**Who and why**
- Museums, science centres and training halls want a working "space station arm" that moves loads in front of visitors. They run it themselves and pay for its repairs.
- The product is a six-axis collaborative robot arm on a round base plate. It is middle-priced, and 3,000 are built a year.

**Performance**
- 5 kg at the tool flange, with 922 mm reach from the shoulder axis to the last axis.
- 180°/s at every joint.
- At least 150° each way at every joint, 140° at the elbow.
- Returns to a taught point within 0.1 mm.
- Runs eight hours a day, mostly at part load.

**Fits to**
- Display deck: 8 mm steel with six M8 threads on a 330 mm circle. The base stays within 400 mm diameter.
- Tools: ISO 9409-1-50-4-M6, and an eight-pole M12 socket with 24 V, 1 A.
- Existing control box: 48 V through an M23 plug, with separate feeds for drives, stop functions and logic. Drives may take 32 A for 2 s and 12 A rms. The box can release a chosen joint from its battery.

**People and place**
- Visitors stand close: ISO 10218-1, stops on contact, holds its full load when power fails.
- A trapped person can be freed.
- No cable outside the arm. Smooth, round, mainly white.
- IP54, indoors.
- Two people lift it in: 35 kg at most, plate included.

**Repairs**
- No more than three kinds of drive unit to stock.
- Any drive exchanged on site within two hours, with hand tools and no rewiring.

**Maker**
- A robot builder that machines and assembles in house.
- Expensive tooling is funded only for pieces needed at least 5,000 times a year.
- Final assembly is by hand.

## Design

**What the shoulder has to lift**

The worst case is the arm stretched level with the flange turned outward, 963 mm from the shoulder axis. The payload alone then puts 5 × 9.81 × 0.963 = 47 N m on the shoulder. I estimate the links' own weight at about 70 N m more, so I plan on about 120 N m, with 150 N m as the controller's limit. At the wrist the flange lies up to √(102² + 100²) = 143 mm from the first wrist axis. The payload there makes 7 N m, or about 10 N m with the wrist's own weight.

**Two sizes of joint, not one or six**

One joint size would be the easiest to stock. But the bought drive parts of a large joint weigh 3.24 kg against 0.98 kg for a small one. Three large ones at the wrist would add 2.26 × 9.81 × (0.82 + 0.82 + 0.92) = 57 N m at the shoulder, which takes it to about 177 N m and past the limit. Six tailored joints would break the limit on spares. So base, shoulder and elbow share a 117 mm joint, and the wrist has three of 82 mm.

**Links that pass each other**

With both tubes in one plane and starting about 78 mm from the elbow axis, they would touch at a bend of roughly 120°, short of the 140° asked. I set the links side by side instead. Each joint housing is a T: the drive lies along the barrel and the next link plugs into its side. The upper arm then runs 142 mm beside the base axis and the forearm comes back into its plane. The tubes' radii add up to only 87 mm. The links are 425 and 395 mm, and the wrist adds 102 mm.

**Gear, motor and brake**

A planetary gear with 3 arcminutes of play would let the tool wander 922 × 0.00087 = 0.8 mm. Strain wave units of 100 to 1 avoid that, and their crossed roller bearings carry the next link. A motor at 3,000 rpm gives 30 rpm, which is 180°/s.

The large motor gives 2.4 N m. At an assumed 70% efficiency that is 168 N m at the joint, against 150. The small one gives 0.45 N m, so 31.5 N m against 28. Spring-applied brakes hold 2 × 100 = 200 N m and 0.25 × 100 = 25 N m, well over the static loads.

The large reducer is rated at 87 N m and bears 140 N m on average, so holding 5 kg at full stretch uses up its life faster. A larger unit would be heavier at the elbow too. Most running is at part load, but the life stays open: at 120 N m and 2,000 rpm the rated 10,000 hours shrink to 10,000 × (87 / 120)³ = 3,800. It must be worked out from the loads and speeds of real shows before release.

**A drive that comes out whole**

Reducer, motor, rear bearing, brake and encoder rings form one cartridge. A die-cast motor housing carries stator and brake; a turned steel shaft carries the rotor. Four screws and a pin join the motor housing to the reducer. The cartridge goes into the joint's front and comes out the same way. The reducer's bearings locate the rotor, so the rear bearing floats under a wave washer.

**Joining the links**

Axial M4 screws outside a 100 mm spigot would need a flange of about 118 mm, against a port land of 111.4 mm. I use sixteen radial M5 screws, or twelve M3 at the wrist, and pin each spigot to set its angle.

With 150 N m of torque and 150 N m of bending at once, a large ring's screw takes √(188² + 375²) = 419 N. An M4 pulls 4 kN, of which up to 1.8 kN closes the fit; friction of 0.2 on the rest holds 440 N. That is too little when the brakes close on a falling load: 230 N m of each makes √(288² + 575²) = 643 N. By its stress area an M5 pulls 4 × 14.2 / 8.78 = 6.5 kN and holds 0.2 × (6.5 − 1.8) = 0.94 kN. All this depends on spigots held to js6. An M3 holds 220 N against 149. White silicone bands cover the screws.

**Tubes and castings**

The upper tube is 94 mm across with a 3 mm wall. At its turned lap 150 N m makes 150,000 / 14,050 = 11 MPa, and at most about three times that at the pin's slot, against some 170 MPa at yield, so stiffness and the lap set the wall, not strength. The forearm tube is 80 mm across. Both are 6063-T6, bonded and pinned to their neighbours. With a hub like the others on the first wrist joint, the last joint's cap would pass the forearm at 102 − 40 − 61 = 1 mm, which can shear a finger. So that joint has a hub 24 mm longer, for the 25 mm of ISO 13854, which the controller must keep in every pose. It cannot do so at the second wrist joint: in the middle of that joint's range the last joint's barrel passes its port at 102 − 41 − 40 = 21 mm. That joint needs a hub 5 mm longer, which makes 26 mm, and the forearm must be 5 mm shorter to keep the reach.

Housings and motor housings are needed 9,000 times a year in each size, so die casting in A380 is allowed. Three slides hollow each joint housing, with 1.2° draft and 0.6 mm of stock on machined faces. Caps are moulded in PC-ABS at the same numbers. Foot and elbow are needed only 3,000 times, so they are A356 from simpler gravity dies with 2 mm of stock. The elbow's bend needs a sand core. Hubs, collars and the tool flange are turned from 6061-T6. The base plate is 8 mm steel, 360 mm across.

**Wires through turning joints**

Straight wires would twist 175° in about 0.13 m, or some 1,350° a metre. I wind the lead as a heat-set coil inside a PTFE-lined tube through each joint, so that it mostly bends. Rubber grommets clamp both ends, and the coil is at rest in mid-range. The harness comes in seven finished lengths with latching plugs, so every link joint parts at a plug. Service loops give the slack for that.

Each joint has its own driver board under the cap. In large joints an aluminium plate takes the bridge's heat to the housing. I estimate 17.3 A for shoulder and elbow lifting at full speed, 4.1 A for the base and 9 A for the wrist: 30.4 A of the 32. The controller must plan moves within that and within 12 A rms.

**Building and reaching the screws**

Joints are built and tested on the bench. Shoulder joint, upper tube and base joint are also joined there, because a straight driver then reaches all round both rings. That unit is hung over the foot, plugged in and lowered. Elbow joint, forearm and wrist follow, then plugs, gaskets and caps. The price is that work on the base or shoulder drive starts with lifting the arm off its foot.

**Check against the brief**

- **Payload:** met on torque with its centre at the flange, about 120 N m against 150. Reducer life at full stretch is to be worked out, then tested.
- **Reach:** met, 922 mm.
- **Speed:** met by ratio, 180°/s, though not near visitors, where the speed limit for contact comes first. At full stretch that leaves the shoulder 0.25 / 0.963 = 0.26 rad/s, or 15°/s. Is this fast enough for the buyer's shows?
- **Range:** missed at two joints as mounted. Each joint can turn 175° in itself, and the elbow 160°. But the elbow's barrel meets the deck once the upper arm leans about 104° from upright, and to keep the 25 mm it must stop at about 100°. The first wrist joint has its full range only while the last axis lies parallel to it; otherwise the wrist can meet the forearm from about 135°, and to keep the 25 mm it must stop at about 110°. There are no end stops, so the controller guards all ranges. Will these ranges do for the buyer? 150° would take a foot 425 × sin 60° + 59 + 25 − 160 = 292 mm taller. The first wrist joint's hub would have to be another 44 mm longer, as the flange's edge swings 105 mm from the second wrist axis: 40 + 25 + 105 − 126.
- **Repeatability and eight-hour duty:** to be tested.
- **Deck, base size, tool face and tool socket:** met; the plate is 360 mm.
- **Supply:** to be tested. The estimate of 30.4 A at peak leaves little margin, so both limits rest on the controller.
- **Holding on power failure:** met by the brakes, 200 N m against about 120, and 25 N m against about 10 at the wrist. Closing on a falling load may put 175 to 230 N m on the gear by estimate, against a repeated peak of 204 and 369 in an emergency stop. The same jolt bends the ring of screws at the foot. Both are to be tested. All brakes close together, so 230 N m of torque can join 230 N m of bending, and a screw then takes 643 N of the 940 N that friction holds.
- **Stop on contact and ISO 10218-1:** to be tested. Contact is sensed from motor current, through the gear's friction. With shoulder, elbow and first wrist joint turning the same way, the flange can strike at 3.14 × (0.963 + 0.538 + 0.143) = 5.2 m/s, so near visitors a safety-rated limit in the controller keeps every point of arm and load to 0.25 m/s, the reduced speed of ISO 10218-1. The forces of contact at that speed are to be tested against those allowed, and the limit goes lower if they are too high. One processor reads both encoders of a joint, so it must still be checked that no single fault can lift that limit. Until the second wrist joint has its longer hub, the 21 mm at its port can crush a finger.
- **Freeing a person:** met through the box's release. A released shoulder falls under up to 120 N m, or 120 / 0.82 = 146 N at the wrist, so helpers must hold the arm first, and the instructions must say so. With no power at all a brake slips only at 200 / 0.82 = 244 N at the wrist, apart from the arm's weight.
- **No outside cable, smooth and white:** met.
- **IP54:** to be tested. The foot has no seal, only its machined face clamped on the plate. If that lets splashes in, it needs a bead of sealant.
- **Mass:** met, 28.5 kg estimated against 35.
- **Kinds of drive:** met, two.
- **Two-hour exchange:** missed on rewiring. The time is to be tested; base and shoulder are the slow ones. No wire is cut or soldered, but the lead must be drawn out through its drive and clamped afresh. That is still rewiring: will the buyer take it, or stock whole joints with their leads clamped? No two of the six would be alike, as the first wrist joint has a hub of its own and a longer lead, so that makes six kinds against the three allowed, and the elbow's lead would still be clamped afresh at the wrist.
- **Tooling rule and hand assembly:** met.
- **Price:** not costed.

The model below has neither the taller foot and still longer wrist hub that 150° would take, nor a lead that stays clamped while its drive is exchanged, nor the second wrist joint's longer hub and the shorter forearm that goes with it. The buyer's answers on range, speed and rewiring hold up its release, and so do that hub, the reducer's life and the check that no single fault can lift the speed limit.

design.py (build123d, millimetres) builds the pieces and their assembly, and ends with product, the parts list, where each made piece names the folder of its shop programs. Its other words: bodies: what moves as one, the first standing still; joins: how the copies of a body hold; joints: a tree, each at 0 in the pose drawn; couples: gears, screws, belts and cables; cables: drawn only; order: each copy with the way it comes from, and how far; show: about six seconds of the product at work; stands: false if it is held, hung or bolted down; mounted: what a wall, door or bench holds; hosted: borne by the machine named in part_of; part_of: the larger machine; yearly: how many are made in a year; spec: the ratings, loads, sizes and flows of such a product; drives: what moves each axis; tools: tool points with their payload; tolerances: datums, sizes and fits that matter, by piece. Part 1 of 3:

FILE: design.py
"""Six-axis collaborative arm, 5 kg and 922 mm, on the round plate of a museum display."""

import math
from collections import namedtuple
from functools import cache

from build123d import *


# ---------------------------------------------------------------- the chain
SHOULDER_HEIGHT = 152  # foot's underside to J2
UPPER_ARM = 425  # J2 to J3
FOREARM = 395  # J3 to J4
TOOL_REACH = 100  # J5 to the flange face
SHOULDER_LEAN = 36  # upper arm from upright
ELBOW_BEND = 65  # forearm from straight on
WRIST_PITCH = 33  # J5 from square to the forearm
WRIST_YAW = 29  # J6 out of the arm's plane
TOOL_ROLL = 5  # tool socket from level
JOINT_RANGE, ELBOW_RANGE = 175, 160  # each way from the middle
JOINT_SPEED = 180  # degrees a second
RATIO = 100

# ---------------------------------------------------------------- common to both sizes of joint
LEAD = 0.5  # lead-in chamfer
PLAY = 0.03  # of a pilot in its seat, on the diameter
PORT_PLAY = 0.03  # a spigot is turned so much under its port, within 0.01, and that is bored H7; the ring of screws closes that gap and clamps the land on it
PIN_PLAY = 0.1  # of a pin in the slot or hole that it clocks
BOND, SEAT_BOND = 0.1, 0.05  # gap of a bonded lap, and of a bonded stator or cable tube, on the diameter
BEARING_TIGHT = 0.01  # of a bearing's spinning ring on the rotor shaft (k5)
BEARING_PLAY = 0.03  # of the rear bearing's outer ring, which slides in the motor housing
RING_PLAY = 0.02  # of the seats on which an encoder ring, or the tube bearing's inner ring, slides
TIGHT, LINER_TIGHT = 0.02, 0.1  # interference of a pin, and of the liner in a cable tube
STOP_T = 1.5  # collar that stops a spigot on the port's face
RUN_GAP = 0.5  # between that collar and the housing that turns against it
LIP_DEPTH, LIP_STEP = 1.5, 2  # the cap's lip goes so deep into the housing, so far inside its rim
CAP_SCREWS, CAP_DRAFT = 4, 2
SQUEEZE = 0.8  # of the cap gasket, a fifth of its free height
BAND_T, BAND_GRIP = 1.8, 0.022
DIE_STOCK = 0.6  # machining stock on die castings
POUR_STOCK = 2  # machining stock on gravity castings
CORE_DRAFT = 1.2
PITCH = {2: 0.4, 2.5: 0.45, 3: 0.5, 4: 0.7, 5: 0.8, 6: 1, 8: 1.25}
TAP_DRILL = {2: 1.6, 2.5: 2.05, 3: 2.5, 4: 3.3, 5: 4.2, 6: 5, 8: 6.8}
CLEARANCE = {2: 2.4, 2.5: 2.9, 3: 3.4, 4: 4.5, 5: 5.5, 8: 9}
CAP_HEAD = {2: (3.8, 1.5), 2.5: (4.5, 2), 3: (5.5, 2.5), 4: (7, 3), 8: (13, 6)}  # ISO 4762: head and key
BUTTON_HEAD = {3: (5.7, 1.65, 2), 5: (9.5, 2.75, 3), 8: (14, 4.4, 5)}  # ISO 7380: head, its height, and key
DRILL_POINT = 118
INPUT_SCREWS = 6  # rotor shaft to reducer
OUTPUT_PILOT = 2.5  # the hub's recess over the reducer's output
CAPTIVE_WASHER = {3: (7, 0.5), 4: (9, 0.8)}  # ISO 10673 N, under the heads that bear on a hub
SEAL_SUNK, SEAL_LIP, SEAL_TRACK = 0.3, 1, 1.4  # a seal behind the housing's face, its lip behind its own, and the hub's track beyond the lip
SEAL_GRIP, SEAL_TAPER = 1, 25  # the free lip is so much under its track; angle of the hub's lead-in (ISO 6194-1)
CAN_SCREWS = 4  # hold the motor housing on the reducer, between the flange's screws
TUBE_FLANGE = 2  # stops a cable tube on the reducer's output
BRAKE_PILOT = 1.5  # height of the motor housing's spigot that centres the brake
BRAKE_ANGLES, STANDOFF_ANGLES = (90, 210, 330), (60, 180, 300)
AXLE_LEAD, MOTOR_LEAD, BRAKE_LEAD = 105, 150, 35  # where the leads come onto a driver board; the port's lead comes at 0
MOTOR_SLANT = 36  # the motor's plug points so far past the axis
HEAD_ANGLE, BRIDGE_ANGLE = 105, 240  # where the two encoder heads hang under the board, and where its bridge lies
STANDOFF_L, STANDOFF_STUD, STANDOFF_AF = 8, 6, 5.5
RING_T, RING_TRAVEL, HEAD_SIZE = 4, 0.5, (5, 7, 2.5)  # encoder ring's thickness, and how far it can be set each way; encoder head
SET_M, SET_L, KEY_NOTCH = 2, 4, 3  # an encoder ring's set screw, and the notch in the rotor shaft that leads to the inner one
HEAT_T, PAD_T, PAD_GAP = 2, 1.3, 1  # heat plate under a large bridge; its gap pad, free and fitted
HEAT_SCREW_R, HEAT_SCREW, HEAT_THREAD = 51, 8, 7  # M3, into two ribs of the barrel
HEAT_IN, HEAT_OUT, HEAT_EAR, HEAT_EAR_HALF, HEAT_SPAN, HEAT_CORNER = 33.5, 48, 55.2, 7, 48, 2.5  # radii; degrees each side of an ear and of the bridge
BRAKE_LEAD_D = 1.2
BEND = 3.3  # a wire's bend radius, in diameters
BOARD_T, BOARD_HOLE = 1.6, 3.2
GROMMET_LIP, GROMMET_T, GROMMET_HEAD = 0.8, 1.2, 4.2  # a grommet's lip behind its slot: width and thickness; height of its head
GROMMET_TIGHT, WIRE_SQUEEZE = 0.8, 0.3  # its waist is so much over the slot, and its grooves that share under the wires
TIE_W, TIE_T, TIE_HEAD, TIE_BITE, TIE_Z = 2.5, 1, (3.6, 5, 4.7), 0.3, 2.6  # cable tie round that head: strap, lock, how far it is drawn in, and where it lies
LOOP_R = 11  # of the service loop that a lead makes in a port
SOCKET_H, PLUG_H, PLUG_RIM = 5, 3, (0.5, 1.5)  # a signal connector's socket, its plug's head above that
HARNESS_PLUG, BRAKE_PLUG, IO_PLUG, BUTTON_PLUG, FEED_PLUG = (4.5, 7.5), (4.5, 5), (5, 10), (5, 6), (4.5, 9.5)  # depth and width
LATCH_W, LATCH_T, LATCH_GAP, LATCH_BARB, LATCH_HOOK, LATCH_TAB = 2.5, 0.6, 0.1, 0.4, 2.2, 4  # a plug's rocker latch; its hook and its tab from the socket's mouth
HARNESS_REACH, POWER_SIDE = 19.5, 2.2  # from the axis to the signal plug of a lead that comes along it; a power plug beside its lead's middle
# A right-angle power connector: its socket, how far its plug stands out of that, its poles' pitch, and the holes for their solder tails.
Power = namedtuple("Power", "length width height out pitch hole")
POWER_TAIL = 3.5  # from the socket's back to its tails
POWER_NOSE, POWER_RIM = 6.5, (1.5, 1)  # the plug goes so far in, and is so much narrower and lower than the socket
LATCH_RELIEF = LATCH_TAB + LEAD  # the way for the motor's plug runs on so far past the end wall, for its latch


class Joint:
    """Sizes of one joint. z runs from the housing's front face to the cap, x toward the side port."""

    def __init_subclass__(s):
        s.name = s.__name__
        s.rim = s.port_z + s.rim_over  # rear face of the housing
        s.top = s.port_z + s.cap_over  # top of the cap
        s.seat = s.out_z + s.out_height  # the reducer's flange bears here
        s.track = SEAL_SUNK + SEAL_LIP + SEAL_TRACK  # the hub's lead-in begins here
        s.web = s.seat + s.can_flange  # front of the housing's inner flange
        s.web_end = s.web + s.web_t
        s.input_end = s.seat + s.input_depth
        s.rotor_z = s.input_end + s.rotor_step
        s.stack_z = s.rotor_z + 2  # the magnets stand 2 mm out at each end
        s.wall_z = s.stack_z + s.stack + s.winding + 2  # inside of the motor housing's end wall
        s.brake_z = s.wall_z + s.end_wall
        s.bearing_z = s.brake_z - s.bearing[2] - (s.end_wall - s.bearing[2]) / 2
        s.brake_top = s.brake_z + s.brake_l
        s.ring_z = s.brake_top + 1
        s.board_z = s.brake_top + STANDOFF_L
        s.tube_bearing_z = s.ring_z - RING_TRAVEL - 1 - s.tube_bearing[2]
        s.board_top = s.board_z + BOARD_T
        s.heat_z = s.board_z - PAD_GAP - HEAT_T
        s.brake_lead_r = s.brake_d / 2 - 1.5
        s.cap_seat = s.rim + s.gasket_h + 1  # under the cap screws' heads
        s.spring_z = s.bearing_z + s.bearing[2]
        s.row = [s.wire_pitch * (1.5 - n) for n in range(4)]  # the harness's four cables lie side by side
        s.radial_angles = [(k + 0.5) * 360 / s.radial_n for k in range(s.radial_n)]


class Large(Joint):
    """J1, J2 and J3."""

    d, wall, blend = 117, 2.8, 5  # barrel
    port_d, port_z, port_x = 112, 69, 71  # side port: diameter, axis from the front, face from the axis
    rim_over, cap_over = 61, 80  # rim and cap above the port's axis
    cap_edge, cap_wall, gasket_h = 8, 2.5, 3.5
    cap_m, cap_r, cap_screw, cap_bore, boss_r = 3, 53.5, 12, 6.2, 3.1
    land_d, land_l, spigot_d = 111.4, 12, 100  # under the band
    radial_n, radial_m, radial_l, radial_z, radial_spot = 16, 5, 10, 6.5, (10, 2.8)  # screws round a port, so far from its face, and their flat seats
    pin_d, pin_l = 4, 10  # clocks a spigot in its port
    can_pin, can_pin_l, can_pin_out = 165, 16, 4  # the pin that clocks reducer, motor housing and housing: angle, length, and depth in the last
    can_m, can_screw, can_spot = 3, 10, (6, 3.5)  # the screws that join reducer and motor housing, and their seats
    seal, seal_lead = (100, 112, 5), 5.5  # the hub's end is so much under the seal's track (ISO 6194-1)
    front_bore, web_t = 110.6, 6
    flange_d, flange_t, flange_pcd, flange_n, flange_m, flange_screw = 110, 9, 102, 12, 4, 20  # reducer
    body_d, body_depth, out_z, out_height = 90, 27.5, 1.5, 21
    out_d, out_pcd, out_n, out_m, out_screw = 76, 60, 16, 4, 12
    hollow, through_d, input_d, input_pcd, input_depth = 29, 35, 42, 35, 33.5
    can_flange, can_d, end_wall, brake_pilot = 5, 94, 7, 70  # motor housing
    stator_d, stator_bore, stator_rim, stack, winding, rotor_bore = 85, 63, 2.2, 23, 5.5, 52  # motor
    rotor_step, shaft_collar, shaft_web, shaft_bore, shaft_mouth = 1, 56, 4, 41, 43  # rotor shaft
    input_m, input_screw, input_pilot = 3, 8, 5
    bearing, tube_bearing = (50, 65, 7), (25, 42, 9)  # 6810 on the rotor shaft, 6905 in it
    tube_bearing_tight = 0.02  # the middle of its seat's band lies so far under the ring's size
    spring, spring_free, spring_force = (64.6, 58.4, 0.7), 3.4, 60  # wave washer behind the 6810; newtons as fitted
    brake_d, brake_l, brake_bore, brake_flats = 88, 18, 48, 46
    brake_m, brake_r, brake_screw, standoff_r = 3, 38, 25, 39
    hub_web, hub_pocket = 6.5, 70
    tube_d, tube_bore, tube_head, tube_pilot = 27, 22, 36, 12  # cable tube
    liner_bore, coil_r, coil_turns, coil_lead = 21, 8, 5, 20  # the harness's coil in that tube, and the length in which it opens out
    wire_d, wire_pitch, slot, power_reach = 2, 2.4, (14, 10), 19  # its cables, a grommet's slot, and from the axis to its power plug
    motor_ring, output_ring = 60, 39  # encoders
    board_d, heat_ribs = 94, (195, 255)
    lead_d, lead_r, lead_window, way_r = 2, 38.5, (16, 7), 51.3  # motor lead, where it rises, its plug's way through the end wall; the harness's way beside the motor
    power, phases = Power(13, 12.5, 6, 9, 5.7, 2.1), Power(13, 13.5, 6, 9, 3.5, 1.8)  # Mega-Fit and Micro-Fit Plus class, one row
    grams = dict(case=1400, output=420, input=115, stack=330, windings=140, rotor=180, bearing=52, tube_bearing=42, brake=430, disc=45, seal=16, motor_ring=34, output_ring=21, spring=3.3, liner=9, connector=2)
    reducer = "strain wave reducer, high-torque hollow unit 25 with crossed roller bearing, 100 to 1, 87 N m, bore 29"
    motor = "frameless torque motor 85 x 23, bore 52, 2.4 N m, 48 V, 3000 rpm"
    # The brake holds 200 N m at the joint: more than the controller's limit, less than the reducer's peak. Closing on a
    # falling arm with 5 kg, it loads the gear with 175 N m, and with 230 if the gear's own drag is counted.
    brake = "spring-applied hollow brake 2 N m, 48 V 7 W, 88 x 18"
    power_rating, phase_rating = "20 A lasting and 40 A at peak", "12 A lasting and 20 A at peak"
    # N m. Stretched level with 5 kg, J2 holds 115: over the reducer's rating for 10,000 hours at 2,000 rpm, but under
    # the 140 that it bears on average, the 204 at peak and the 369 in an emergency stop. The controller limits the joint to 150.
    rated, peak = 87, 150


class Small(Joint):
    """J4, J5 and J6."""

    d, wall, blend = 82, 2.5, 4
    port_d, port_z, port_x = 77, 50, 50
    rim_over, cap_over = 45, 61  # with J6 parallel to J4, its cap passes the forearm tube with 25 to spare, thanks to J4's longer hub
    cap_edge, cap_wall, gasket_h = 6, 2.2, 3
    cap_m, cap_r, cap_screw, cap_bore, boss_r = 2.5, 36, 10, 5.2, 2.7
    land_d, land_l, spigot_d = 76.4, 8.5, 70
    radial_n, radial_m, radial_l, radial_z, radial_spot = 12, 3, 8, 4.8, (6, 1.7)
    pin_d, pin_l = 3, 8
    can_pin, can_pin_l, can_pin_out = 180, 12, 3.5
    can_m, can_screw, can_spot = 2, 8, (4.2, 2)
    seal, seal_lead = (65, 75, 4), 4
    front_bore, web_t = 73, 5.5
    flange_d, flange_t, flange_pcd, flange_n, flange_m, flange_screw = 70, 7, 64, 8, 3, 16
    body_d, body_depth, out_z, out_height = 54, 26, -1.5, 19
    out_d, out_pcd, out_n, out_m, out_screw = 45, 34, 8, 3, 10
    hollow, through_d, input_d, input_pcd, input_depth = 14, 18, 27, 18.5, 32.5
    can_flange, can_d, end_wall, brake_pilot = 3.5, 58, 5, 40
    stator_d, stator_bore, stator_rim, stack, winding, rotor_bore = 52, 39.5, 1.6, 14, 4, 32
    rotor_step, shaft_collar, shaft_web, shaft_bore, shaft_mouth = -1, 35, 2.5, 23, 26
    input_m, input_screw, input_pilot = 2, 6, 5.5
    bearing, tube_bearing = (30, 37, 4), (12, 24, 6)  # 6706 and 6901
    tube_bearing_tight = 0.015
    spring, spring_free, spring_force = (36.6, 34, 0.3), 4.2, 15
    brake_d, brake_l, brake_bore, brake_flats = 56, 12, 29.6, 28.4
    brake_m, brake_r, brake_screw, standoff_r = 2.5, 22.8, 16, 24
    hub_web, hub_pocket = 5.5, 42
    tube_d, tube_bore, tube_head, tube_pilot = 13, 10, 19, 10
    liner_bore, coil_r, coil_turns, coil_lead = 9.4, 3.7, 9, 12
    wire_d, wire_pitch, slot, power_reach = 1.3, 1.7, (11, 8), 15.7
    motor_ring, output_ring = 39, 24
    board_d, heat_ribs = 62, ()
    lead_d, lead_r, lead_window, way_r = 1.4, 23, (11, 6), 34.3
    power, phases = Power(9.5, 8.5, 6, 6.5, 3, 1.3), Power(9.5, 9.5, 5, 6.5, 2.5, 1)  # Micro-Fit and Nano-Fit class, one row
    grams = dict(case=460, output=142, input=45, stack=85, windings=30, rotor=40, bearing=7, tube_bearing=10, brake=120, disc=10, seal=7, motor_ring=16, output_ring=10, spring=0.35, liner=2, connector=0.7)
    reducer = "strain wave reducer, high-torque hollow unit 14 with crossed roller bearing, 100 to 1, 10 N m, bore 14"
    motor = "frameless torque motor 52 x 14, bore 32, 0.45 N m, 48 V, 3000 rpm"
    brake = "spring-applied hollow brake 0.25 N m, 48 V 4 W, 56 x 12"
    power_rating = phase_rating = "8 A lasting and 12 A at peak"
    rated, peak = 10, 28  # N m; the reducer bears 14 on average and 36 at peak


JOINT_GAP = STOP_T + RUN_GAP  # a port's face to the front of the housing that turns on it

# ---------------------------------------------------------------- plate and foot
PLATE_D, PLATE_T, PLATE_EDGE = 360, 8, 0.8
DECK_PCD, DECK_N, DECK_TURN, DECK_SCREW = 330, 6, 41, 16
DECK_T = DECK_SCREW - PLATE_T  # the display's steel deck, which the six screws go into, lies under the plate
FOOT_D, FOOT_RIM, FOOT_WALL = 149, 13, 5
FOOT_H = SHOULDER_HEIGHT - Large.port_z - JOINT_GAP
FOOT_NECK = FOOT_H - Large.land_l
FOOT_PCD, FOOT_M, FOOT_SCREW, FOOT_PAD, FOOT_POCKET, FOOT_SPOT, FOOT_TURN = 132, 8, 20, 10.5, 18, 14.5, 10
FOOT_PORT = 90 - FOOT_TURN  # the slot for J1's pin lies under J2 in the middle of J1's range
FOOT_WASHER = (8.4, 14, 2)  # hardened
FOOT_DOWEL, FOOT_DOWEL_L, FOOT_DOWEL_ANGLES = 8, 14, (17, 163)  # not opposite, so that the foot goes on one way only
FOOT_SLOT, FOOT_DOWEL_DEPTH = 10, FOOT_DOWEL_L - PLATE_T + 1  # the second dowel stands in a slot that points at the first
INLET_ANGLE, INLET_X, INLET_Z, INLET_PAD = 45, 73, 27, 36  # flat for the cable's socket, at the back
INLET_BORE, INLET_FLANGE, INLET_T, INLET_DEPTH, INLET_HOLES, INLET_M, INLET_SCREW = 20, 26, 3, 14, 19.8, 2.5, 10  # M23 square-flange socket
INSERT_D, INSERT_FLAT, INSERT_BACK, INSERT_FACE = 16, 7, 17, 9  # its contact insert: across, its key from the axis, and its ends from the flat
FOOT_LOOP_R = 38  # of the service loop in the foot

# ---------------------------------------------------------------- upper arm and forearm
UPPER_D, UPPER_WALL = 94, 3
UPPER_LAP = 92.5  # both ends of the extrusion are turned to this
COLLAR_D, COLLAR_NOSE, COLLAR_L, COLLAR_BORE = 112, 106, 20, 74  # grey collar at each end of the upper tube
COLLAR_FLOOR, COLLAR_WEB, COLLAR_DISH = -3, 2.5, 25  # a web across each collar, dished to take the harness's grommet
UPPER_L = UPPER_ARM - 2 * (Large.port_x + STOP_T)
FORE_D, FORE_WALL, FORE_SOCKET, FORE_LAP = 80, 3, 75, 22
ELBOW_D, ELBOW_X = 114, 78  # at the port; J3 to the tube's seam
ELBOW_THROAT, ELBOW_CROWN = 0.7, 0.92  # how full the bend is, inside and outside
ELBOW_WALL, ELBOW_END_WALL = 3.5, 8
WRIST_RIB, WRIST_BORE, WRIST_SLEEVE = 3, 46, 68  # collar between forearm tube and J4
WRIST_HUB = 24  # J4's hub is so much longer than the other small ones, to keep fingers whole between J6's cap and the forearm tube
FORE_L = FOREARM - ELBOW_X - Small.port_x - STOP_T - WRIST_RIB
LAP_PIN, LAP_SLOT, COLLAR_PIN_Z = 4, 6, 7  # a pin clocks each bonded lap, on the far side, in a slot along the tube that the glue fills

# ---------------------------------------------------------------- tool end
TOOL_L = TOOL_REACH - Small.port_z - JOINT_GAP
TOOL_D, TOOL_EDGE, TOOL_BORE, TOOL_DEPTH = 79, 3, 64, 35
NOSE_D, NOSE_L, NOSE_PCD, NOSE_M, NOSE_N, NOSE_THREAD = 63, 6.5, 50, 6, 4, 8  # ISO 9409-1-50-4-M6
NOSE_RECESS, NOSE_RECESS_L, NOSE_PIN = 31.5, 6, 6  # ISO 9409-1-50-4-M6
SIDE_Z, SIDE_SEAT, SIDE_DEPTH = -27, 38, 13  # tool socket and button: below the port's face; their seats from the axis; their depth
IO_M, IO_SPOT, BUTTON_M, BUTTON_SPOT = 14, 18, 12, 16  # both with a pitch of 1
TOOL_BOARD_D, TOOL_STANDOFF_R, TOOL_STANDOFF_L, TOOL_STANDOFF_ANGLES = 56, 18.6, 15, (30, 150, 270)
TOOL_LEAD_R, TOOL_WAY_R, TOOL_LEAD_D = 13, 21, 0.9  # plugs of socket and button; where their leads rise past the board
TOOL_LOOP_R, TOOL_LOOP_BEND, TOOL_LOOP_END, TOOL_FEED_R = 25, 8, 15, 19  # the harness's service loop over the board, the angle where it ends, and its plug from the axis
TOOL_LEADS = (("Signal", 0, IO_PLUG, 8), ("Button", 180, BUTTON_PLUG, 2))  # plug, its angle and size, and its number of leads

UP = (Align.CENTER, Align.CENTER, Align.MIN)
DOWN = (Align.CENTER, Align.CENTER, Align.MAX)


# ================================================================ helpers
def tan(degrees):
    return math.tan(math.radians(degrees))


def polar(r, angle, z=0):
    return (r * math.cos(math.radians(angle)), r * math.sin(math.radians(angle)), z)


def circle_of(pcd, n, start=0):
    return [polar(pcd / 2, start + k * 360 / n)[:2] for k in range(n)]


def section(points):
    """Half a section for revolving about z. A point is (r, z), or (r, z, radius) for a rounded corner."""
    with BuildSketch(Plane.XZ) as sketch:
        Polygon(*[p[:2] for p in points], align=None)
        for r, z, radius in [p for p in points if len(p) == 3]:
            fillet(sketch.vertices().sort_by_distance((r, z, 0))[0], radius)
    return sketch.sketch


@cache
def blind_hole(d, depth, drill, drill_depth):
    """A thread or reamed seat from z = 0 down, with the drilled hole and its point beyond."""
    point = drill / 2 / tan(DRILL_POINT / 2)
    with BuildPart() as hole:
        revolve(section([(0, 1), (d / 2, 1), (d / 2, -depth), (drill / 2, -depth), (drill / 2, -drill_depth), (0, -drill_depth - point)]), Axis.Z)
    return hole.part


def thread_hole(m, depth):
    return blind_hole(m, depth, TAP_DRILL[m], depth + 2 * PITCH[m])


def dowel_hole(d, depth):
    return blind_hole(d, depth, round(d) - 0.2, depth + 1)


def radial(r, angle, z):
    """A place on a round face, with its z pointing outward."""
    return Rot(0, 0, angle) * Pos(r, 0, z) * Rot(0, 90, 0)


def lap_slot(r, z):
    """The slot for a lap's pin, through the wall of a tube."""
    with BuildPart() as slot:
        with BuildSketch(Plane(radial(r, 0, z))):
            SlotOverall(LAP_SLOT, LAP_PIN + PIN_PLAY)
        extrude(amount=-r / 2)
    return slot.part


def port_of(s):
    """The side port of a housing: z points out of it, x toward the cap."""
    return Plane((s.port_x, 0, s.port_z), (0, 0, 1), (1, 0, 0)).location


def radial_seat(s):
    """From the axis to the flat seats of a port's screws."""
    return s.land_d / 2 - s.radial_spot[1]


def radial_thread(s):
    """Depth of a radial screw's thread in a spigot."""
    return round(s.radial_l - radial_seat(s) + s.spigot_d / 2 + 1.5 * PITCH[s.radial_m], 1)


def pin_depth(s):
    return s.pin_l - (s.land_d - s.spigot_d) / 2 + 0.2


def slot_depth(s):
    return s.land_l / 2 + s.pin_d / 2 + 0.5


@cache
def port_cut(s):
    """What is machined from every port, whose face is z = 0: land, bore, screw seats and the slot for the pin."""
    land, bore, deep, (flat, sunk) = s.land_d / 2, s.spigot_d / 2, s.land_l + LEAD, s.radial_spot
    with BuildPart() as cut:
        revolve(section([(0, 5), (land + 8, 5), (land + 8, -s.land_l), (land, -s.land_l), (land, 0), (bore + LEAD, 0), (bore, -LEAD), (bore, -deep), (0, -deep)]), Axis.Z)
        with Locations(*[radial(radial_seat(s), a, -s.radial_z) for a in s.radial_angles]):
            Cylinder(CLEARANCE[s.radial_m] / 2, land - bore, align=DOWN)
        with BuildSketch():  # flats for the screws' heads, milled from the port's face
            with PolarLocations(land, s.radial_n, s.radial_angles[0]):
                SlotOverall(flat + 2 * sunk, 2 * sunk, rotation=90)
        extrude(amount=-s.radial_z - flat / 2)
        with Locations(((land + bore) / 2, 0, 0)):
            Box(land - bore + 2, s.pin_d + PIN_PLAY, 2 * slot_depth(s))
    return cut.part


def spigot_holes(s):
    """Threads and pin seat of a spigot that stops at z = 0 and reaches down into its port."""
    r = (s.spigot_d - PORT_PLAY) / 2
    threads = [radial(r, a, -s.radial_z) * thread_hole(s.radial_m, radial_thread(s)) for a in s.radial_angles]
    return [*threads, radial(r, 0, -s.land_l / 2) * dowel_hole(s.pin_d - TIGHT, pin_depth(s))]


def spigot_outline(s):
    """From the spigot's tip up to the top of its stop collar."""
    r, collar = (s.spigot_d - PORT_PLAY) / 2, s.land_d / 2 - 0.2
    return [(r - LEAD, -s.land_l), (r, LEAD - s.land_l), (r, 0), (collar, 0), (collar, STOP_T)]


def grommet_slot(s, z):
    """The slot that keys a grommet, in a web from z up. In a hub and in a board it lies at the same angle, so that the harness is at rest in the middle of the range."""
    with BuildPart() as slot:
        with BuildSketch(Plane.XY.offset(z)):
            SlotOverall(*s.slot, rotation=AXLE_LEAD + 90)
        extrude(amount=BOARD_T)
    return slot.part


# ================================================================ joint housing
@cache
def housing_body(s):
    """Outside of the casting: the barrel, and the port blended into it."""
    with BuildPart() as body:
        with Locations((0, 0, -DIE_STOCK)):
            Cylinder(s.d / 2, s.rim + 2 * DIE_STOCK, align=UP, rotation=(0, 0, 180))
        with BuildSketch(Plane((0, 0, s.port_z), (0, 0, -1), (1, 0, 0))):
            Circle(s.port_d / 2)
        extrude(amount=s.port_x + DIE_STOCK)
        fillet(body.edges().filter_by(GeomType.BSPLINE), s.blend)
    return body.part


@cache
def housing_cores(s):
    """The three slides that hollow it: from the front, from the rear and through the port."""
    slope, front, rear = tan(CORE_DRAFT), -DIE_STOCK, s.rim + DIE_STOCK
    mouth, pilot, inner = s.front_bore / 2 - DIE_STOCK / 2, s.can_d / 2 - DIE_STOCK, s.d / 2 - s.wall
    floor, depth = s.web - DIE_STOCK, rear - s.web_end
    with BuildPart() as front_core:
        revolve(section([(0, front), (mouth, front), (mouth - slope * (floor - front), floor, 1), (pilot, floor), (pilot - 2 * slope * s.web_t, s.web_end), (0, s.web_end)]), Axis.Z)
    with BuildPart() as rear_core:
        revolve(section([(0, rear), (inner, rear), (inner - slope * depth, s.web_end, 1), (0, s.web_end)]), Axis.Z)
        with BuildSketch(Plane.XY.offset(rear)):  # ribs for the cap's screws
            with PolarLocations(s.cap_r + s.boss_r, CAP_SCREWS, 45):
                SlotOverall(4 * s.boss_r, 2 * s.boss_r)
        extrude(amount=-depth, taper=-CORE_DRAFT / 2, mode=Mode.SUBTRACT)
        for angle in s.heat_ribs:  # lower ribs for the heat plate
            with BuildSketch(Plane.XY.offset(s.heat_z)):
                with PolarLocations(HEAT_SCREW_R + s.boss_r, 1, angle):
                    SlotOverall(4 * s.boss_r, 2 * s.boss_r)
            extrude(amount=s.web_end - s.heat_z, taper=-CORE_DRAFT / 2, mode=Mode.SUBTRACT)
        flanks = [edge for edge in rear_core.edges() if edge.bounding_box().size.Z > depth / 2 and edge.geom_type != GeomType.LINE]
        fillet([edge for edge in flanks if math.hypot(edge.center().X, edge.center().Y) > inner - slope * depth / 2 - 0.2], 0.6)
    with BuildPart() as sill:  # the barrel's wall runs on across the port, up to the inner flange
        Cylinder(s.d / 2, s.port_z, align=UP, rotation=(0, 0, 180))
        split(bisect_by=Plane((s.d / 2, 0, s.web_end + 1.5), z_dir=(2 * slope, 0, 1)), keep=Keep.BOTTOM)
    with BuildPart() as port_core:
        r, length = s.spigot_d / 2 - DIE_STOCK, s.port_x + DIE_STOCK
        with Locations(Plane((0, 0, s.port_z), (0, 0, -1), (1, 0, 0)).location):
            Cone(r - slope * length, r, length, align=UP)
        add(sill.part, mode=Mode.SUBTRACT)
    return front_core.part, rear_core.part, port_core.part


@cache
def housing_casting(s):
    with BuildPart() as casting:
        add(housing_body(s))
        for core in housing_cores(s):
            add(core, mode=Mode.SUBTRACT)
    return casting.part


def flange_holes(s):
    return circle_of(s.flange_pcd, s.flange_n, 180 / s.flange_n if s.flange_n % 8 == 0 else 0)


def can_pin_spot(s):
    return polar(s.flange_pcd / 2, s.can_pin)[:2]


def can_screw_spots(s):
    return circle_of(s.flange_pcd, CAN_SCREWS, 45)


def heat_spots(s):
    return [polar(HEAT_SCREW_R, angle)[:2] for angle in s.heat_ribs]


def cap_thread(s):
    return round(s.cap_screw - (s.cap_seat - s.rim + LIP_DEPTH) + 1.5 * PITCH[s.cap_m] + 0.3, 1)


def make_housing(s):
    """T-shaped die casting that holds one drive; the next link plugs into its side."""
    r, seal, bore, pilot, lip = s.d / 2, s.seal[1] / 2, s.front_bore / 2, s.can_d / 2, s.d / 2 - LIP_STEP
    with BuildPart() as housing:
        add(housing_casting(s))
        revolve(section([(0, -2), (r + 2, -2), (r + 2, 0), (seal + LEAD, 0), (seal, LEAD), (seal, SEAL_SUNK + s.seal[2]), (bore, SEAL_SUNK + s.seal[2]), (bore, s.web),
                         (pilot + LEAD, s.web), (pilot, s.web + LEAD), (pilot, s.web_end + LEAD), (0, s.web_end + LEAD)]), Axis.Z, mode=Mode.SUBTRACT)
        revolve(section([(0, s.rim + 2), (r + 2, s.rim + 2), (r + 2, s.rim), (lip + 0.3, s.rim), (lip, s.rim - 0.3), (lip, s.rim - LIP_DEPTH), (0, s.rim - LIP_DEPTH)]), Axis.Z, mode=Mode.SUBTRACT)
        add(port_of(s) * port_cut(s), mode=Mode.SUBTRACT)
        with Locations(*[(x, y, s.web) for x, y in flange_holes(s)]):
            Cylinder(s.flange_m / 2, s.web_t + 0.01, align=UP, mode=Mode.SUBTRACT)
        with Locations((0, 0, s.rim - LIP_DEPTH)), PolarLocations(s.cap_r, CAP_SCREWS, 45):
            add(thread_hole(s.cap_m, cap_thread(s)), mode=Mode.SUBTRACT)
        with Locations((*can_pin_spot(s), s.web)):
            Cylinder((s.pin_d + PIN_PLAY) / 2, s.web_t + 0.01, align=UP, mode=Mode.SUBTRACT)
        add([Pos(x, y, s.heat_z) * thread_hole(3, HEAT_THREAD) for x, y in heat_spots(s)], mode=Mode.SUBTRACT)
    return housing.part


# ================================================================ cap, gasket, band
@cache
def cap_body(s):
    """Outside of the cap, with the lip that centres it."""
    r, lip, low, shoulder = s.d / 2, s.d / 2 - LIP_STEP - 0.1, s.rim - LIP_DEPTH, s.rim + s.gasket_h
    with BuildPart() as body:
        revolve(section([(0, low), (lip - 0.4, low), (lip - 0.06, low + 0.4), (lip, shoulder), (r, shoulder), (r - tan(CAP_DRAFT) * (s.top - shoulder), s.top, s.cap_edge), (0, s.top)]), Axis.Z)
    return body.part


def make_cap(s):
    inner, low, roof = s.d / 2 - LIP_STEP - 1.5, s.rim - LIP_DEPTH, s.top - s.cap_wall
    boss = s.cap_bore / 2 + 1.3
    with BuildPart() as room:
        revolve(section([(0, low), (inner, low), (inner - tan(1) * (roof - low), roof, s.cap_edge - s.cap_wall), (0, roof)]), Axis.Z)
        with Locations((0, 0, low)), PolarLocations(s.cap_r, CAP_SCREWS, 45):
            Cone(boss, boss + tan(1) * (s.top - low), s.top - low, align=UP, mode=Mode.SUBTRACT)
        fillet([edge for edge in room.edges(Select.LAST) if edge.geom_type != GeomType.LINE and edge.center().Z > low + 1], 0.6)
    with BuildPart() as cap:
        add(cap_body(s))
        add(room.part, mode=Mode.SUBTRACT)
        with Locations((0, 0, s.cap_seat)), PolarLocations(s.cap_r, CAP_SCREWS, 45):  # sunk screw seats
            Cone(s.cap_bore / 2, s.cap_bore / 2 + tan(0.7) * (s.top - s.cap_seat), s.top - s.cap_seat, align=UP, mode=Mode.SUBTRACT)
            Cone(CLEARANCE[s.cap_m] / 2, CLEARANCE[s.cap_m] / 2 + 0.1, s.cap_seat - low, align=DOWN, mode=Mode.SUBTRACT)
    return cap.part


def make_gasket(s):
    """Orange ring between housing and cap, at its free height; the cap lands on its bosses and squeezes it."""
    inner, outer, low, high = s.d / 2 - LIP_STEP - 0.1, s.d / 2 + 0.2, s.rim - SQUEEZE / 2, s.rim + s.gasket_h + SQUEEZE / 2
    with BuildPart() as gasket:
        revolve(section([(inner, low), (outer, low, 0.6), (outer, high, 0.6), (inner, high)]), Axis.Z)
    return gasket.part


def make_band(s):
    """Rubber band over a port's screws and the stop collar."""
    inner, outer = round(s.land_d * (1 - BAND_GRIP), 1) / 2, s.land_d / 2 + BAND_T
    with BuildPart() as band:
        revolve(section([(inner, -s.land_l), (outer, -s.land_l, 0.6), (outer, STOP_T, 0.6), (inner, STOP_T)]), Axis.Z)
    return band.part


# ================================================================ made parts of the drive
def motor_housing_outline(s):
    """Outside from the front to the rear, and inside from the front to the rear."""
    flange, pilot, seat, stator, rim, bearing = s.flange_d / 2, (s.can_d - PLAY) / 2, (s.body_d + PLAY) / 2, (s.stator_d + SEAT_BOND) / 2, s.stator_d / 2 - 1, (s.bearing[1] + BEARING_PLAY) / 2
    step, stack_end, spigot, end = s.seat + s.body_depth + 1, s.stack_z + s.stack, (s.brake_pilot - PLAY) / 2, s.brake_z + BRAKE_PILOT
    outside = [(flange, s.seat), (flange, s.web), (pilot, s.web), (pilot, s.web_end), (pilot - 0.4, s.web_end + 1), (pilot - 0.4, s.brake_z - LEAD), (pilot - 0.4 - LEAD, s.brake_z),
               (spigot, s.brake_z), (spigot, end - 0.3), (spigot - 0.3, end)]
    inside = [(seat + LEAD, s.seat), (seat, s.seat + LEAD), (seat, step), (stator, step + 2), (stator, stack_end), (rim, stack_end), (rim, s.wall_z), (bearing, s.wall_z),
              (bearing, end - 0.3), (bearing + 0.3, end)]
    return outside, inside


def make_motor_housing(s):
    """Cup that carries stator, rear bearing and brake. It centres the reducer and is screwed to it; one pin clocks it to that and to the joint's housing."""
    outside, inside = motor_housing_outline(s)
    with BuildPart() as can:
        revolve(section(outside + inside[::-1]), Axis.Z)
        with Locations(*[(x, y, s.web) for x, y in flange_holes(s)]):
            Hole(CLEARANCE[s.flange_m] / 2, s.can_flange)
        with Locations((*can_pin_spot(s), s.web)):
            Hole((s.pin_d - TIGHT) / 2, s.can_flange)
        with Locations(*[(x, y, s.web) for x, y in can_screw_spots(s)]):
            Hole(s.can_m / 2, s.can_flange)
        with Locations(*[polar(s.brake_r, a, s.brake_z) for a in BRAKE_ANGLES]):
            Hole(s.brake_m / 2, s.end_wall)
        with BuildSketch(Plane.XY.offset(s.brake_z)):  # the motor's plug passes here
            with PolarLocations(s.lead_r, 1, MOTOR_LEAD):
                SlotOverall(*s.lead_window, rotation=90)
        extrude(amount=-s.end_wall - LATCH_RELIEF, mode=Mode.SUBTRACT)
    return can.part


def rotor_shaft_outline(s):
    collar, rotor, bearing, brake, ring = s.shaft_collar / 2, (s.rotor_bore - PLAY) / 2, (s.bearing[0] + BEARING_TIGHT) / 2, (s.brake_bore - 0.05) / 2, (s.brake_flats - RING_PLAY) / 2
    front, end, pilot, bore, seat = s.input_end - s.input_pilot, s.ring_z + RING_T, (s.input_d + PLAY) / 2, s.shaft_bore / 2, (s.tube_bearing[1] - s.tube_bearing_tight) / 2
    low, seat_end = s.ring_z - RING_TRAVEL, s.tube_bearing_z + s.tube_bearing[2]
    outside = [(collar - LEAD, front), (collar, front + LEAD), (collar, s.rotor_z), (rotor, s.rotor_z), (rotor, s.bearing_z - 0.3), (rotor - 0.3, s.bearing_z), (bearing, s.bearing_z),
               (bearing, s.brake_z), (brake, s.brake_z + 1), (brake, low - 0.3), (brake - 0.3, low), (ring, low), (ring, end - 0.3), (ring - 0.3, end)]
    inside = [(pilot + LEAD, front), (pilot, front + LEAD), (pilot, s.input_end), (s.hollow / 2, s.input_end), (s.hollow / 2, s.input_end + s.shaft_web), (bore, s.input_end + s.shaft_web),
              (bore, s.tube_bearing_z), (seat, s.tube_bearing_z), (seat, seat_end), (s.shaft_mouth / 2, low), (s.shaft_mouth / 2, end)]
    return outside, inside


def make_rotor_shaft(s):
    """Hollow shaft: screwed to the reducer's input, with the rotor bonded on, two flats for the brake disc, and the cable tube's bearing in its rear end."""
    outside, inside = rotor_shaft_outline(s)
    with BuildPart() as shaft:
        revolve(section(outside + inside[::-1]), Axis.Z)
        with Locations((0, 0, s.input_end)), PolarLocations(s.input_pcd / 2, INPUT_SCREWS):
            Cylinder(CLEARANCE[s.input_m] / 2, s.shaft_web, align=UP, mode=Mode.SUBTRACT)
        with Locations((0, 0, s.brake_z + 1)), PolarLocations(s.brake_flats / 2, 2):
            Box(3, s.brake_bore, s.brake_l + RING_T, align=(Align.MIN, Align.CENTER, Align.MIN), mode=Mode.SUBTRACT)
        with Locations((0, 0, s.ring_z)):
            Box(s.brake_bore, KEY_NOTCH, RING_T, align=(Align.MIN, Align.CENTER, Align.MIN), mode=Mode.SUBTRACT)
    return shaft.part


def hub_levels(s):
    """In the port's frame: the face on the reducer, the pocket's floor, and the end of the skirt."""
    face = JOINT_GAP + s.out_z
    return face, face - s.hub_web, round(JOINT_GAP + s.track + s.seal_lead / 2 / tan(SEAL_TAPER), 1)


def hub_outline(s, longer=0):
    """Outside from the spigot's tip to the skirt's end; the pocket from its mouth; the reducer's side from the skirt's end."""
    face, floor, skirt = hub_levels(s)
    seal, pocket, tube, pilot, clear = s.seal[0] / 2, s.hub_pocket / 2, s.tube_head / 2 + 1.5, (s.out_d + PLAY) / 2, s.body_d / 2 + RUN_GAP
    *spigot, stop = spigot_outline(s)
    outside = [(r, z - longer) for r, z in spigot] + [stop, (seal, STOP_T), (seal, JOINT_GAP + s.track), (seal - s.seal_lead / 2, skirt)]
    front = [(pocket + LEAD, -s.land_l - longer), (pocket, LEAD - s.land_l - longer), (pocket, floor), (0, floor)]
    back = [(clear, skirt), (clear, face + OUTPUT_PILOT), (pilot + LEAD, face + OUTPUT_PILOT), (pilot, face + OUTPUT_PILOT - LEAD), (pilot, face), (tube, face), (tube, floor + BOARD_T), (0, floor + BOARD_T)]
    return outside, front, back


def make_hub(s, longer=0):
    """Bolts to the reducer's output, over the cable tube's flange; its long taper opens the seal's lip. It plugs into the next link's port, and holds the harness's grommet."""
    (outside, front, back), (face, floor, _) = hub_outline(s, longer), hub_levels(s)
    with BuildPart() as hub:
        revolve(section(outside + back + front[::-1]), Axis.Z)
        with Locations((0, 0, face)), PolarLocations(s.out_pcd / 2, s.out_n):
            Hole(CLEARANCE[s.out_m] / 2, s.hub_web)
        add([*[Pos(0, 0, -longer) * hole for hole in spigot_holes(s)], grommet_slot(s, floor)], mode=Mode.SUBTRACT)
    return hub.part


def cable_tube_outline(s):
    face = hub_levels(s)[0]
    flange, head, r, bore, seat = s.tube_head / 2 + 1, (s.tube_head - SEAT_BOND) / 2, s.tube_d / 2, s.tube_bore / 2, (s.tube_bearing[0] - RING_PLAY) / 2
    front, nose, step, end = face - TUBE_FLANGE, face + s.tube_pilot, JOINT_GAP + s.tube_bearing_z - 1, JOINT_GAP + s.ring_z + RING_T
    outside = [(flange, front), (flange, face), (head, face), (head, nose - 1), (head - 0.3, nose), (r, nose), (r, step), (seat, step), (seat, end - 0.3), (seat - 0.3, end)]
    inside = [(bore + 0.8, front), (bore, front + 0.8), (bore, end - 0.3), (bore + 0.3, end)]
    return outside, inside


def make_cable_tube(s):
    """Slides into the reducer's output up to its flange and is bonded there; shields the harness from the spinning bore, slides in a bearing at the rear."""
    outside, inside = cable_tube_outline(s)
    with BuildPart() as tube:
        revolve(section(outside + inside[::-1]), Axis.Z)
    return tube.part


def grommet_head(s):
    return s.slot[0] + GROMMET_TIGHT + 2 * TIE_BITE


def grommet_groove(s):
    return round(s.wire_d * (1 - WIRE_SQUEEZE), 1)


def make_grommet(s):
    """One of two like halves, at its free size; z = 0 is the face that its head sits on. The slot keys its waist, head and lip hold it there, and a tie draws its grooves shut on the wires."""
    length, width = (size + GROMMET_TIGHT for size in s.slot)
    with BuildPart() as grommet:
        with BuildSketch(Plane.XY.offset(-BOARD_T)):
            SlotOverall(length + 2 * GROMMET_LIP, width + 2 * GROMMET_LIP, rotation=90)
        extrude(amount=-GROMMET_T)
        chamfer(grommet.edges().group_by(Axis.Z)[0], GROMMET_LIP)
        with BuildSketch():
            SlotOverall(length, width, rotation=90)
        extrude(amount=-BOARD_T)
        Cylinder(grommet_head(s) / 2, GROMMET_HEAD, align=UP, rotation=(0, 0, 180))
        with Locations(*[(0, y) for y in s.row]):
            Hole(grommet_groove(s) / 2)
        split(bisect_by=Plane.YZ, keep=Keep.TOP)
    return grommet.part


def make_driver_board(s):
    notches = ((MOTOR_LEAD, s.lead_r - 3 * s.lead_d, s.lead_window[0]), (BRAKE_LEAD, s.brake_lead_r - 2, BRAKE_PLUG[1] + 1))
    sockets = [*[(s.power, 2, harness_places(s, ending)[0]) for ending in (axle_ending(s), port_ending(s))], (s.phases, 3, drive_places(s)[0])]
    with BuildPart() as board:
        with BuildSketch():
            Circle(s.board_d / 2)
            with Locations(*[polar(s.standoff_r, a) for a in STANDOFF_ANGLES]):
                Circle(BOARD_HOLE / 2, mode=Mode.SUBTRACT)
            for angle, inner, width in notches:  # ways for the motor's and the brake's leads
                with PolarLocations(inner, 1, angle):
                    RectangleRounded(s.board_d / 2, width, 1, align=(Align.MIN, Align.CENTER), mode=Mode.SUBTRACT)
            for size, poles, frame in sockets:  # tails of the power sockets
                with Locations(frame * Pos(size.out + size.length - POWER_TAIL, 0)), GridLocations(0, size.pitch, 1, poles):
                    Circle(size.hole / 2, mode=Mode.SUBTRACT)
        extrude(amount=BOARD_T)
        add(grommet_slot(s, 0), mode=Mode.SUBTRACT)
    return board.part


def heat_plate_outline():
    """A sector under the bridge, with an ear on each of the two ribs."""
    (first, second), start, end = Large.heat_ribs, Large.heat_ribs[0] - HEAT_EAR_HALF, BRIDGE_ANGLE + HEAT_SPAN
    outer = [(HEAT_EAR, start), (HEAT_EAR, first + HEAT_EAR_HALF), (HEAT_OUT, first + 2 * HEAT_EAR_HALF), (HEAT_OUT, second - 2 * HEAT_EAR_HALF),
             (HEAT_EAR, second - HEAT_EAR_HALF), (HEAT_EAR, second + HEAT_EAR_HALF), (HEAT_OUT, second + 2 * HEAT_EAR_HALF), (HEAT_OUT, end)]
    return [polar(r, angle)[:2] for r, angle in outer + [(HEAT_IN, end + (start - end) * k / 3) for k in range(4)]]


def make_heat_plate():
    """Leads the heat of a large bridge from the gap pad into the barrel."""
    with BuildPart() as plate:
        with BuildSketch() as outline:
            Polygon(*heat_plate_outline(), align=None)
            fillet(outline.vertices(), HEAT_CORNER)
            with Locations(*heat_spots(Large)):
                Circle(CLEARANCE[3] / 2, mode=Mode.SUBTRACT)
        extrude(amount=HEAT_T)
    return plate.part


# ================================================================ plate and foot
def foot_screw_spots():
    return circle_of(FOOT_PCD, 4)


def foot_dowel_spots():
    return [polar(FOOT_PCD / 2, a)[:2] for a in FOOT_DOWEL_ANGLES]


def deck_spots():
    return circle_of(DECK_PCD, DECK_N, DECK_TURN - FOOT_TURN)


def make_plate():
    with BuildPart() as plate:
        Cylinder(PLATE_D / 2, PLATE_T, align=UP)
        chamfer(plate.edges().sort_by(Axis.Z)[-1], PLATE_EDGE)
        for spots, d in ((deck_spots(), CLEARANCE[FOOT_M]), (foot_screw_spots(), FOOT_M), (foot_dowel_spots(), FOOT_DOWEL - TIGHT)):
            with Locations(*spots):
                Hole(d / 2)
    return plate.part


@cache
def foot_body():
    """Outside of the casting: a flared skirt with four screw pockets and a flat for the socket."""
    r, neck, top, slope = FOOT_D / 2, Large.land_d / 2 + BAND_T, FOOT_H + POUR_STOCK, tan(2)
    with BuildPart() as pocket:
        with BuildSketch():
            SlotOverall(2 * FOOT_POCKET, FOOT_POCKET)
        extrude(amount=FOOT_NECK - FOOT_PAD, taper=-1)
        fillet(pocket.edges().group_by(Axis.Z)[0], 1.5)
    with BuildPart() as body:
        revolve(section([(0, -POUR_STOCK), (r, -POUR_STOCK), (r - slope * (FOOT_RIM + 6), FOOT_RIM + 4, 25), (neck + 0.3, FOOT_NECK - 8, 45), (neck - slope * (top - FOOT_NECK), top), (0, top)]), Axis.Z)
        with BuildSketch(Plane.XY.offset(-POUR_STOCK)):
            with Locations(Rot(0, 0, INLET_ANGLE) * Pos(INLET_X + POUR_STOCK + 0.5, 0)):
                RectangleRounded(25, INLET_PAD, 5, align=(Align.MAX, Align.CENTER))
        extrude(amount=INLET_Z + INLET_PAD / 2 + POUR_STOCK, taper=1.5)
        with Locations((0, 0, FOOT_PAD + 1)), PolarLocations(FOOT_PCD / 2 - FOOT_SPOT / 2 - 0.05 + FOOT_POCKET, 4):
            add(pocket.part, mode=Mode.SUBTRACT)
    return body.part


@cache
def foot_core():
    r, neck, top = FOOT_D / 2 - FOOT_WALL - 2, Large.spigot_d / 2 - 1, FOOT_H + POUR_STOCK
    with BuildPart() as core:
        revolve(section([(0, -POUR_STOCK), (r, -POUR_STOCK), (r - 0.6, FOOT_RIM + 2, 20), (neck, FOOT_NECK - 9, 30), (neck - 1, top), (0, top)]), Axis.Z)
        with Locations(*[(x, y, -POUR_STOCK) for x, y in foot_screw_spots()]):  # backs of the screw pockets
            Cone(FOOT_POCKET / 2 + FOOT_WALL - 1, FOOT_POCKET / 2 + FOOT_WALL + 1, FOOT_NECK, align=UP, mode=Mode.SUBTRACT)
        with Locations(*[(x, y, -POUR_STOCK) for x, y in foot_dowel_spots()]):
            Cone(FOOT_DOWEL, FOOT_DOWEL + 2, FOOT_NECK, align=UP, mode=Mode.SUBTRACT)
    return core.part


def foot_port():
    return Pos(0, 0, FOOT_H) * Rot(0, 0, FOOT_PORT)


def inlet_place():
    return radial(INLET_X, INLET_ANGLE, INLET_Z)


def inlet_spots():
    return circle_of(INLET_HOLES * math.sqrt(2), 4, 45)


def make_foot():
    with BuildPart() as foot:
        add(foot_body())
        add(foot_core(), mode=Mode.SUBTRACT)
        split(bisect_by=Plane.XY, keep=Keep.TOP)
        add(foot_port() * port_cut(Large), mode=Mode.SUBTRACT)
        with Locations(*[(x, y, FOOT_PAD) for x, y in foot_screw_spots()]):
            Hole(CLEARANCE[FOOT_M] / 2, FOOT_PAD)
            Cylinder(FOOT_SPOT / 2, 3, align=UP, mode=Mode.SUBTRACT)  # spot face
        with Locations(Pos(*foot_dowel_spots()[0]) * Rot(180, 0, 0)):
            add(dowel_hole(FOOT_DOWEL + TIGHT, FOOT_DOWEL_DEPTH), mode=Mode.SUBTRACT)
        with BuildSketch():
            with Locations(foot_dowel_spots()[1]):
                SlotOverall(FOOT_SLOT, FOOT_DOWEL + PIN_PLAY)
        extrude(amount=FOOT_DOWEL_DEPTH, mode=Mode.SUBTRACT)
        with Locations(inlet_place()):
            Box(2 * INLET_Z + 10, INLET_PAD + 20, 5, align=UP, mode=Mode.SUBTRACT)
            Cylinder(INLET_BORE / 2, 20, align=DOWN, mode=Mode.SUBTRACT)
            with Locations(*inlet_spots()):
                Cylinder(INLET_M / 2, 20, align=DOWN, mode=Mode.SUBTRACT)
    return foot.part


# ================================================================ upper arm
def collar_web(s, bore):
    """The pocket in a collar's spigot from its mouth, and the back of its web from the bore to the axis."""
    back, dish = COLLAR_FLOOR + COLLAR_WEB, COLLAR_FLOOR + BOARD_T
    return [(bore + LEAD, -s.land_l), (bore, LEAD - s.land_l), (bore, COLLAR_FLOOR), (0, COLLAR_FLOOR)], [(bore, back), (COLLAR_DISH / 2, back), (COLLAR_DISH / 2, dish), (0, dish)]

def collar_outline():
    socket, bore, end = (UPPER_LAP + BOND) / 2, COLLAR_BORE / 2, STOP_T + COLLAR_L
    outside = spigot_outline(Large) + [(COLLAR_D / 2, STOP_T), (COLLAR_D / 2, STOP_T + COLLAR_L / 2), (COLLAR_NOSE / 2, end - 1), (COLLAR_NOSE / 2 - 1, end)]
    front, web = collar_web(Large, bore)
    return outside, front, [(socket + LEAD, end), (socket, end - LEAD), (socket, STOP_T), (bore, STOP_T), *web]


def make_collar():
    """Grey collar: bonded and pinned on the upper tube, screwed into a large port."""
    outside, front, back = collar_outline()
    with BuildPart() as collar:
        revolve(section(outside + back + front[::-1]), Axis.Z)
        add([*spigot_holes(Large), grommet_slot(Large, COLLAR_FLOOR)], mode=Mode.SUBTRACT)
        with Locations(radial(COLLAR_D / 2, 0, STOP_T + COLLAR_PIN_Z)):
            Hole((LAP_PIN - TIGHT) / 2, (COLLAR_D - UPPER_LAP) / 2 + 1, mode=Mode.SUBTRACT)
    return collar.part


def upper_tube_outline():
    r, lap, bore = UPPER_D / 2, UPPER_LAP / 2, UPPER_D / 2 - UPPER_WALL
    end = [(lap - LEAD, 0), (lap, LEAD), (lap, COLLAR_L), (r, COLLAR_L + r - lap)]
    return end + [(x, UPPER_L - z) for x, z in end[::-1]], [(bore, 0), (bore, UPPER_L)]


def make_upper_tube():
    outside, inside = upper_tube_outline()
    with BuildPart() as tube:
        revolve(section(outside + inside[::-1]), Axis.Z)
        add([lap_slot(UPPER_D / 2, z) for z in (COLLAR_PIN_Z, UPPER_L - COLLAR_PIN_Z)], mode=Mode.SUBTRACT)
    return tube.part


# ================================================================ forearm
def elbow_bend(end_wall=0, wall=0):
    """A reducing bend from the port (facing +z) to the forearm (facing +x), round at both ends; with walls, the room inside.
    Four rows steer it, each an ellipse from the throat to the crown."""
    top, axis, rows = -Large.land_l, -Large.port_x, []
    for at_port, inset, handle in ((True, end_wall, 0), (True, wall, 1), (False, wall, 1), (False, end_wall, 0)):
        big, small, ends = ELBOW_D / 2 - inset, FORE_D / 2 - inset, []
        for way, full in ((1, ELBOW_THROAT), (-1, ELBOW_CROWN)):
            corner = Vector(way * big, 0, axis + way * small)
            start = Vector(way * big, 0, top) if at_port else Vector(ELBOW_X, 0, axis + way * small)
            ends.append(start + (corner - start) * (handle * full))
        rows.append(((ends[0] + ends[1]) / 2, (ends[0] - ends[1]) / 2, Vector(0, big if at_port else small, 0)))
    halves = [Face.make_bezier_surface([[middle + (side * u + across * v) * way for u, v in ((1, 0), (1, 2), (-1, 2), (-1, 0))] for middle, across, side in rows], [[1, 1 / 3, 1 / 3, 1]] * 4) for way in (1, -1)]
    rims = [Face(Wire([half.edges().sort_by_distance(rows[k][0] + rows[k][1] * way)[0] for half, way in zip(halves, (1, -1))])) for k in (0, 3)]
    return Solid(Shell(halves + rims)).fix()


def elbow_end():
    """The seam between elbow and tube: z along the forearm, x toward the far side."""
    return Plane((ELBOW_X, 0, -Large.port_x), (0, 0, 1), (1, 0, 0)).location


@cache
def elbow_body():
    with BuildPart() as body:
        add(elbow_bend())
        with Locations((0, 0, -Large.land_l)):
            Cylinder(ELBOW_D / 2 - 0.3, Large.land_l + POUR_STOCK, align=UP)
        with Locations(elbow_end()):
            Cylinder(FORE_D / 2 - 1, FORE_LAP + POUR_STOCK, align=UP)
    return body.part


@cache
def elbow_core(prints):
    """The sand core, with prints of that length at both ends."""
    with BuildPart() as core:
        add(elbow_bend(ELBOW_END_WALL, ELBOW_WALL))
        with Locations((0, 0, -Large.land_l)):
            Cylinder(ELBOW_D / 2 - ELBOW_END_WALL - 0.3, Large.land_l + prints, align=UP)
        with Locations(elbow_end()):
            Cylinder(FORE_D / 2 - ELBOW_END_WALL - 0.3, FORE_LAP + prints, align=UP)
    return core.part


def make_elbow():
    lap = (FORE_SOCKET - BOND) / 2
    with BuildPart() as turned:  # the lap that the tube is bonded on
        revolve(section([(0, FORE_LAP), (lap - LEAD, FORE_LAP), (lap, FORE_LAP - LEAD), (lap, 0), (FORE_D / 2 - 0.5, 0), (FORE_D / 2 - 0.5, FORE_LAP + 5), (0, FORE_LAP + 5)]), Axis.Z)
        with Locations(radial(lap, 0, FORE_LAP / 2)):
            Cylinder((LAP_PIN - TIGHT) / 2, 2 * ELBOW_END_WALL)
    with BuildPart() as elbow:
        add(elbow_body())
        add(elbow_core(POUR_STOCK + 1), mode=Mode.SUBTRACT)
        add(port_cut(Large), mode=Mode.SUBTRACT)
        add(elbow_end() * turned.part, mode=Mode.SUBTRACT)
    return elbow.part


def fore_tube_outline():
    r, socket = FORE_D / 2, FORE_SOCKET / 2
    mouth = [(socket + LEAD, 0), (socket, LEAD), (socket, FORE_LAP + 1), (r - FORE_WALL, FORE_LAP + 2)]
    return [(r - 0.3, 0), (r, 0.3), (r, FORE_L - 0.3), (r - 0.3, FORE_L)], mouth + [(x, FORE_L - z) for x, z in mouth[::-1]]


def make_forearm_tube():
    outside, inside = fore_tube_outline()
    with BuildPart() as tube:
        revolve(section(outside + inside[::-1]), Axis.Z)
        add([lap_slot(FORE_D / 2 + 1, z) for z in (FORE_LAP / 2, FORE_L - FORE_LAP / 2)], mode=Mode.SUBTRACT)
    return tube.part


def wrist_collar_outline():
    lap, rib, bore = (FORE_SOCKET - BOND) / 2, STOP_T + WRIST_RIB, WRIST_BORE / 2
    end = rib + FORE_LAP
    outside = spigot_outline(Small) + [(FORE_D / 2, STOP_T), (FORE_D / 2, rib), (lap, rib), (lap, end - LEAD), (lap - LEAD, end)]
    front, web = collar_web(Small, bore)
    return outside, front, [(WRIST_SLEEVE / 2, end), (WRIST_SLEEVE / 2, rib + 2), *web]


def make_wrist_collar():
    """Bonded and pinned in the forearm tube, screwed into the port of J4."""
    outside, front, back = wrist_collar_outline()
    with BuildPart() as collar:
        revolve(section(outside + back + front[::-1]), Axis.Z)
        add([*spigot_holes(Small), grommet_slot(Large, COLLAR_FLOOR)], mode=Mode.SUBTRACT)
        with Locations(radial(FORE_D / 2, 180, STOP_T + WRIST_RIB + FORE_LAP / 2)):
            Hole((LAP_PIN - TIGHT) / 2, 8)
    return collar.part


# ================================================================ tool end
def tool_outline():
    """From the nose to the port: the outside, the recess in the nose, and the room for the board."""
    r, nose, shoulder, recess, bore = TOOL_D / 2, NOSE_D / 2 - 0.01, NOSE_L - TOOL_L, NOSE_RECESS / 2, Small.spigot_d / 2
    outside = [(nose - LEAD, -TOOL_L), (nose, LEAD - TOOL_L), (nose, shoulder), (r - TOOL_EDGE, shoulder), (r, shoulder + TOOL_EDGE), (r, -Small.land_l), (Small.land_d / 2, -Small.land_l), (Small.land_d / 2, 0)]
    front = [(recess + LEAD, -TOOL_L), (recess, LEAD - TOOL_L), (recess, NOSE_RECESS_L - TOOL_L), (0, NOSE_RECESS_L - TOOL_L)]
    room = [(bore + LEAD, 0), (bore, -LEAD), (bore, -Small.land_l - LEAD), (TOOL_BORE / 2, -Small.land_l - LEAD), (TOOL_BORE / 2, -TOOL_DEPTH), (0, -TOOL_DEPTH)]
    return outside, front, room
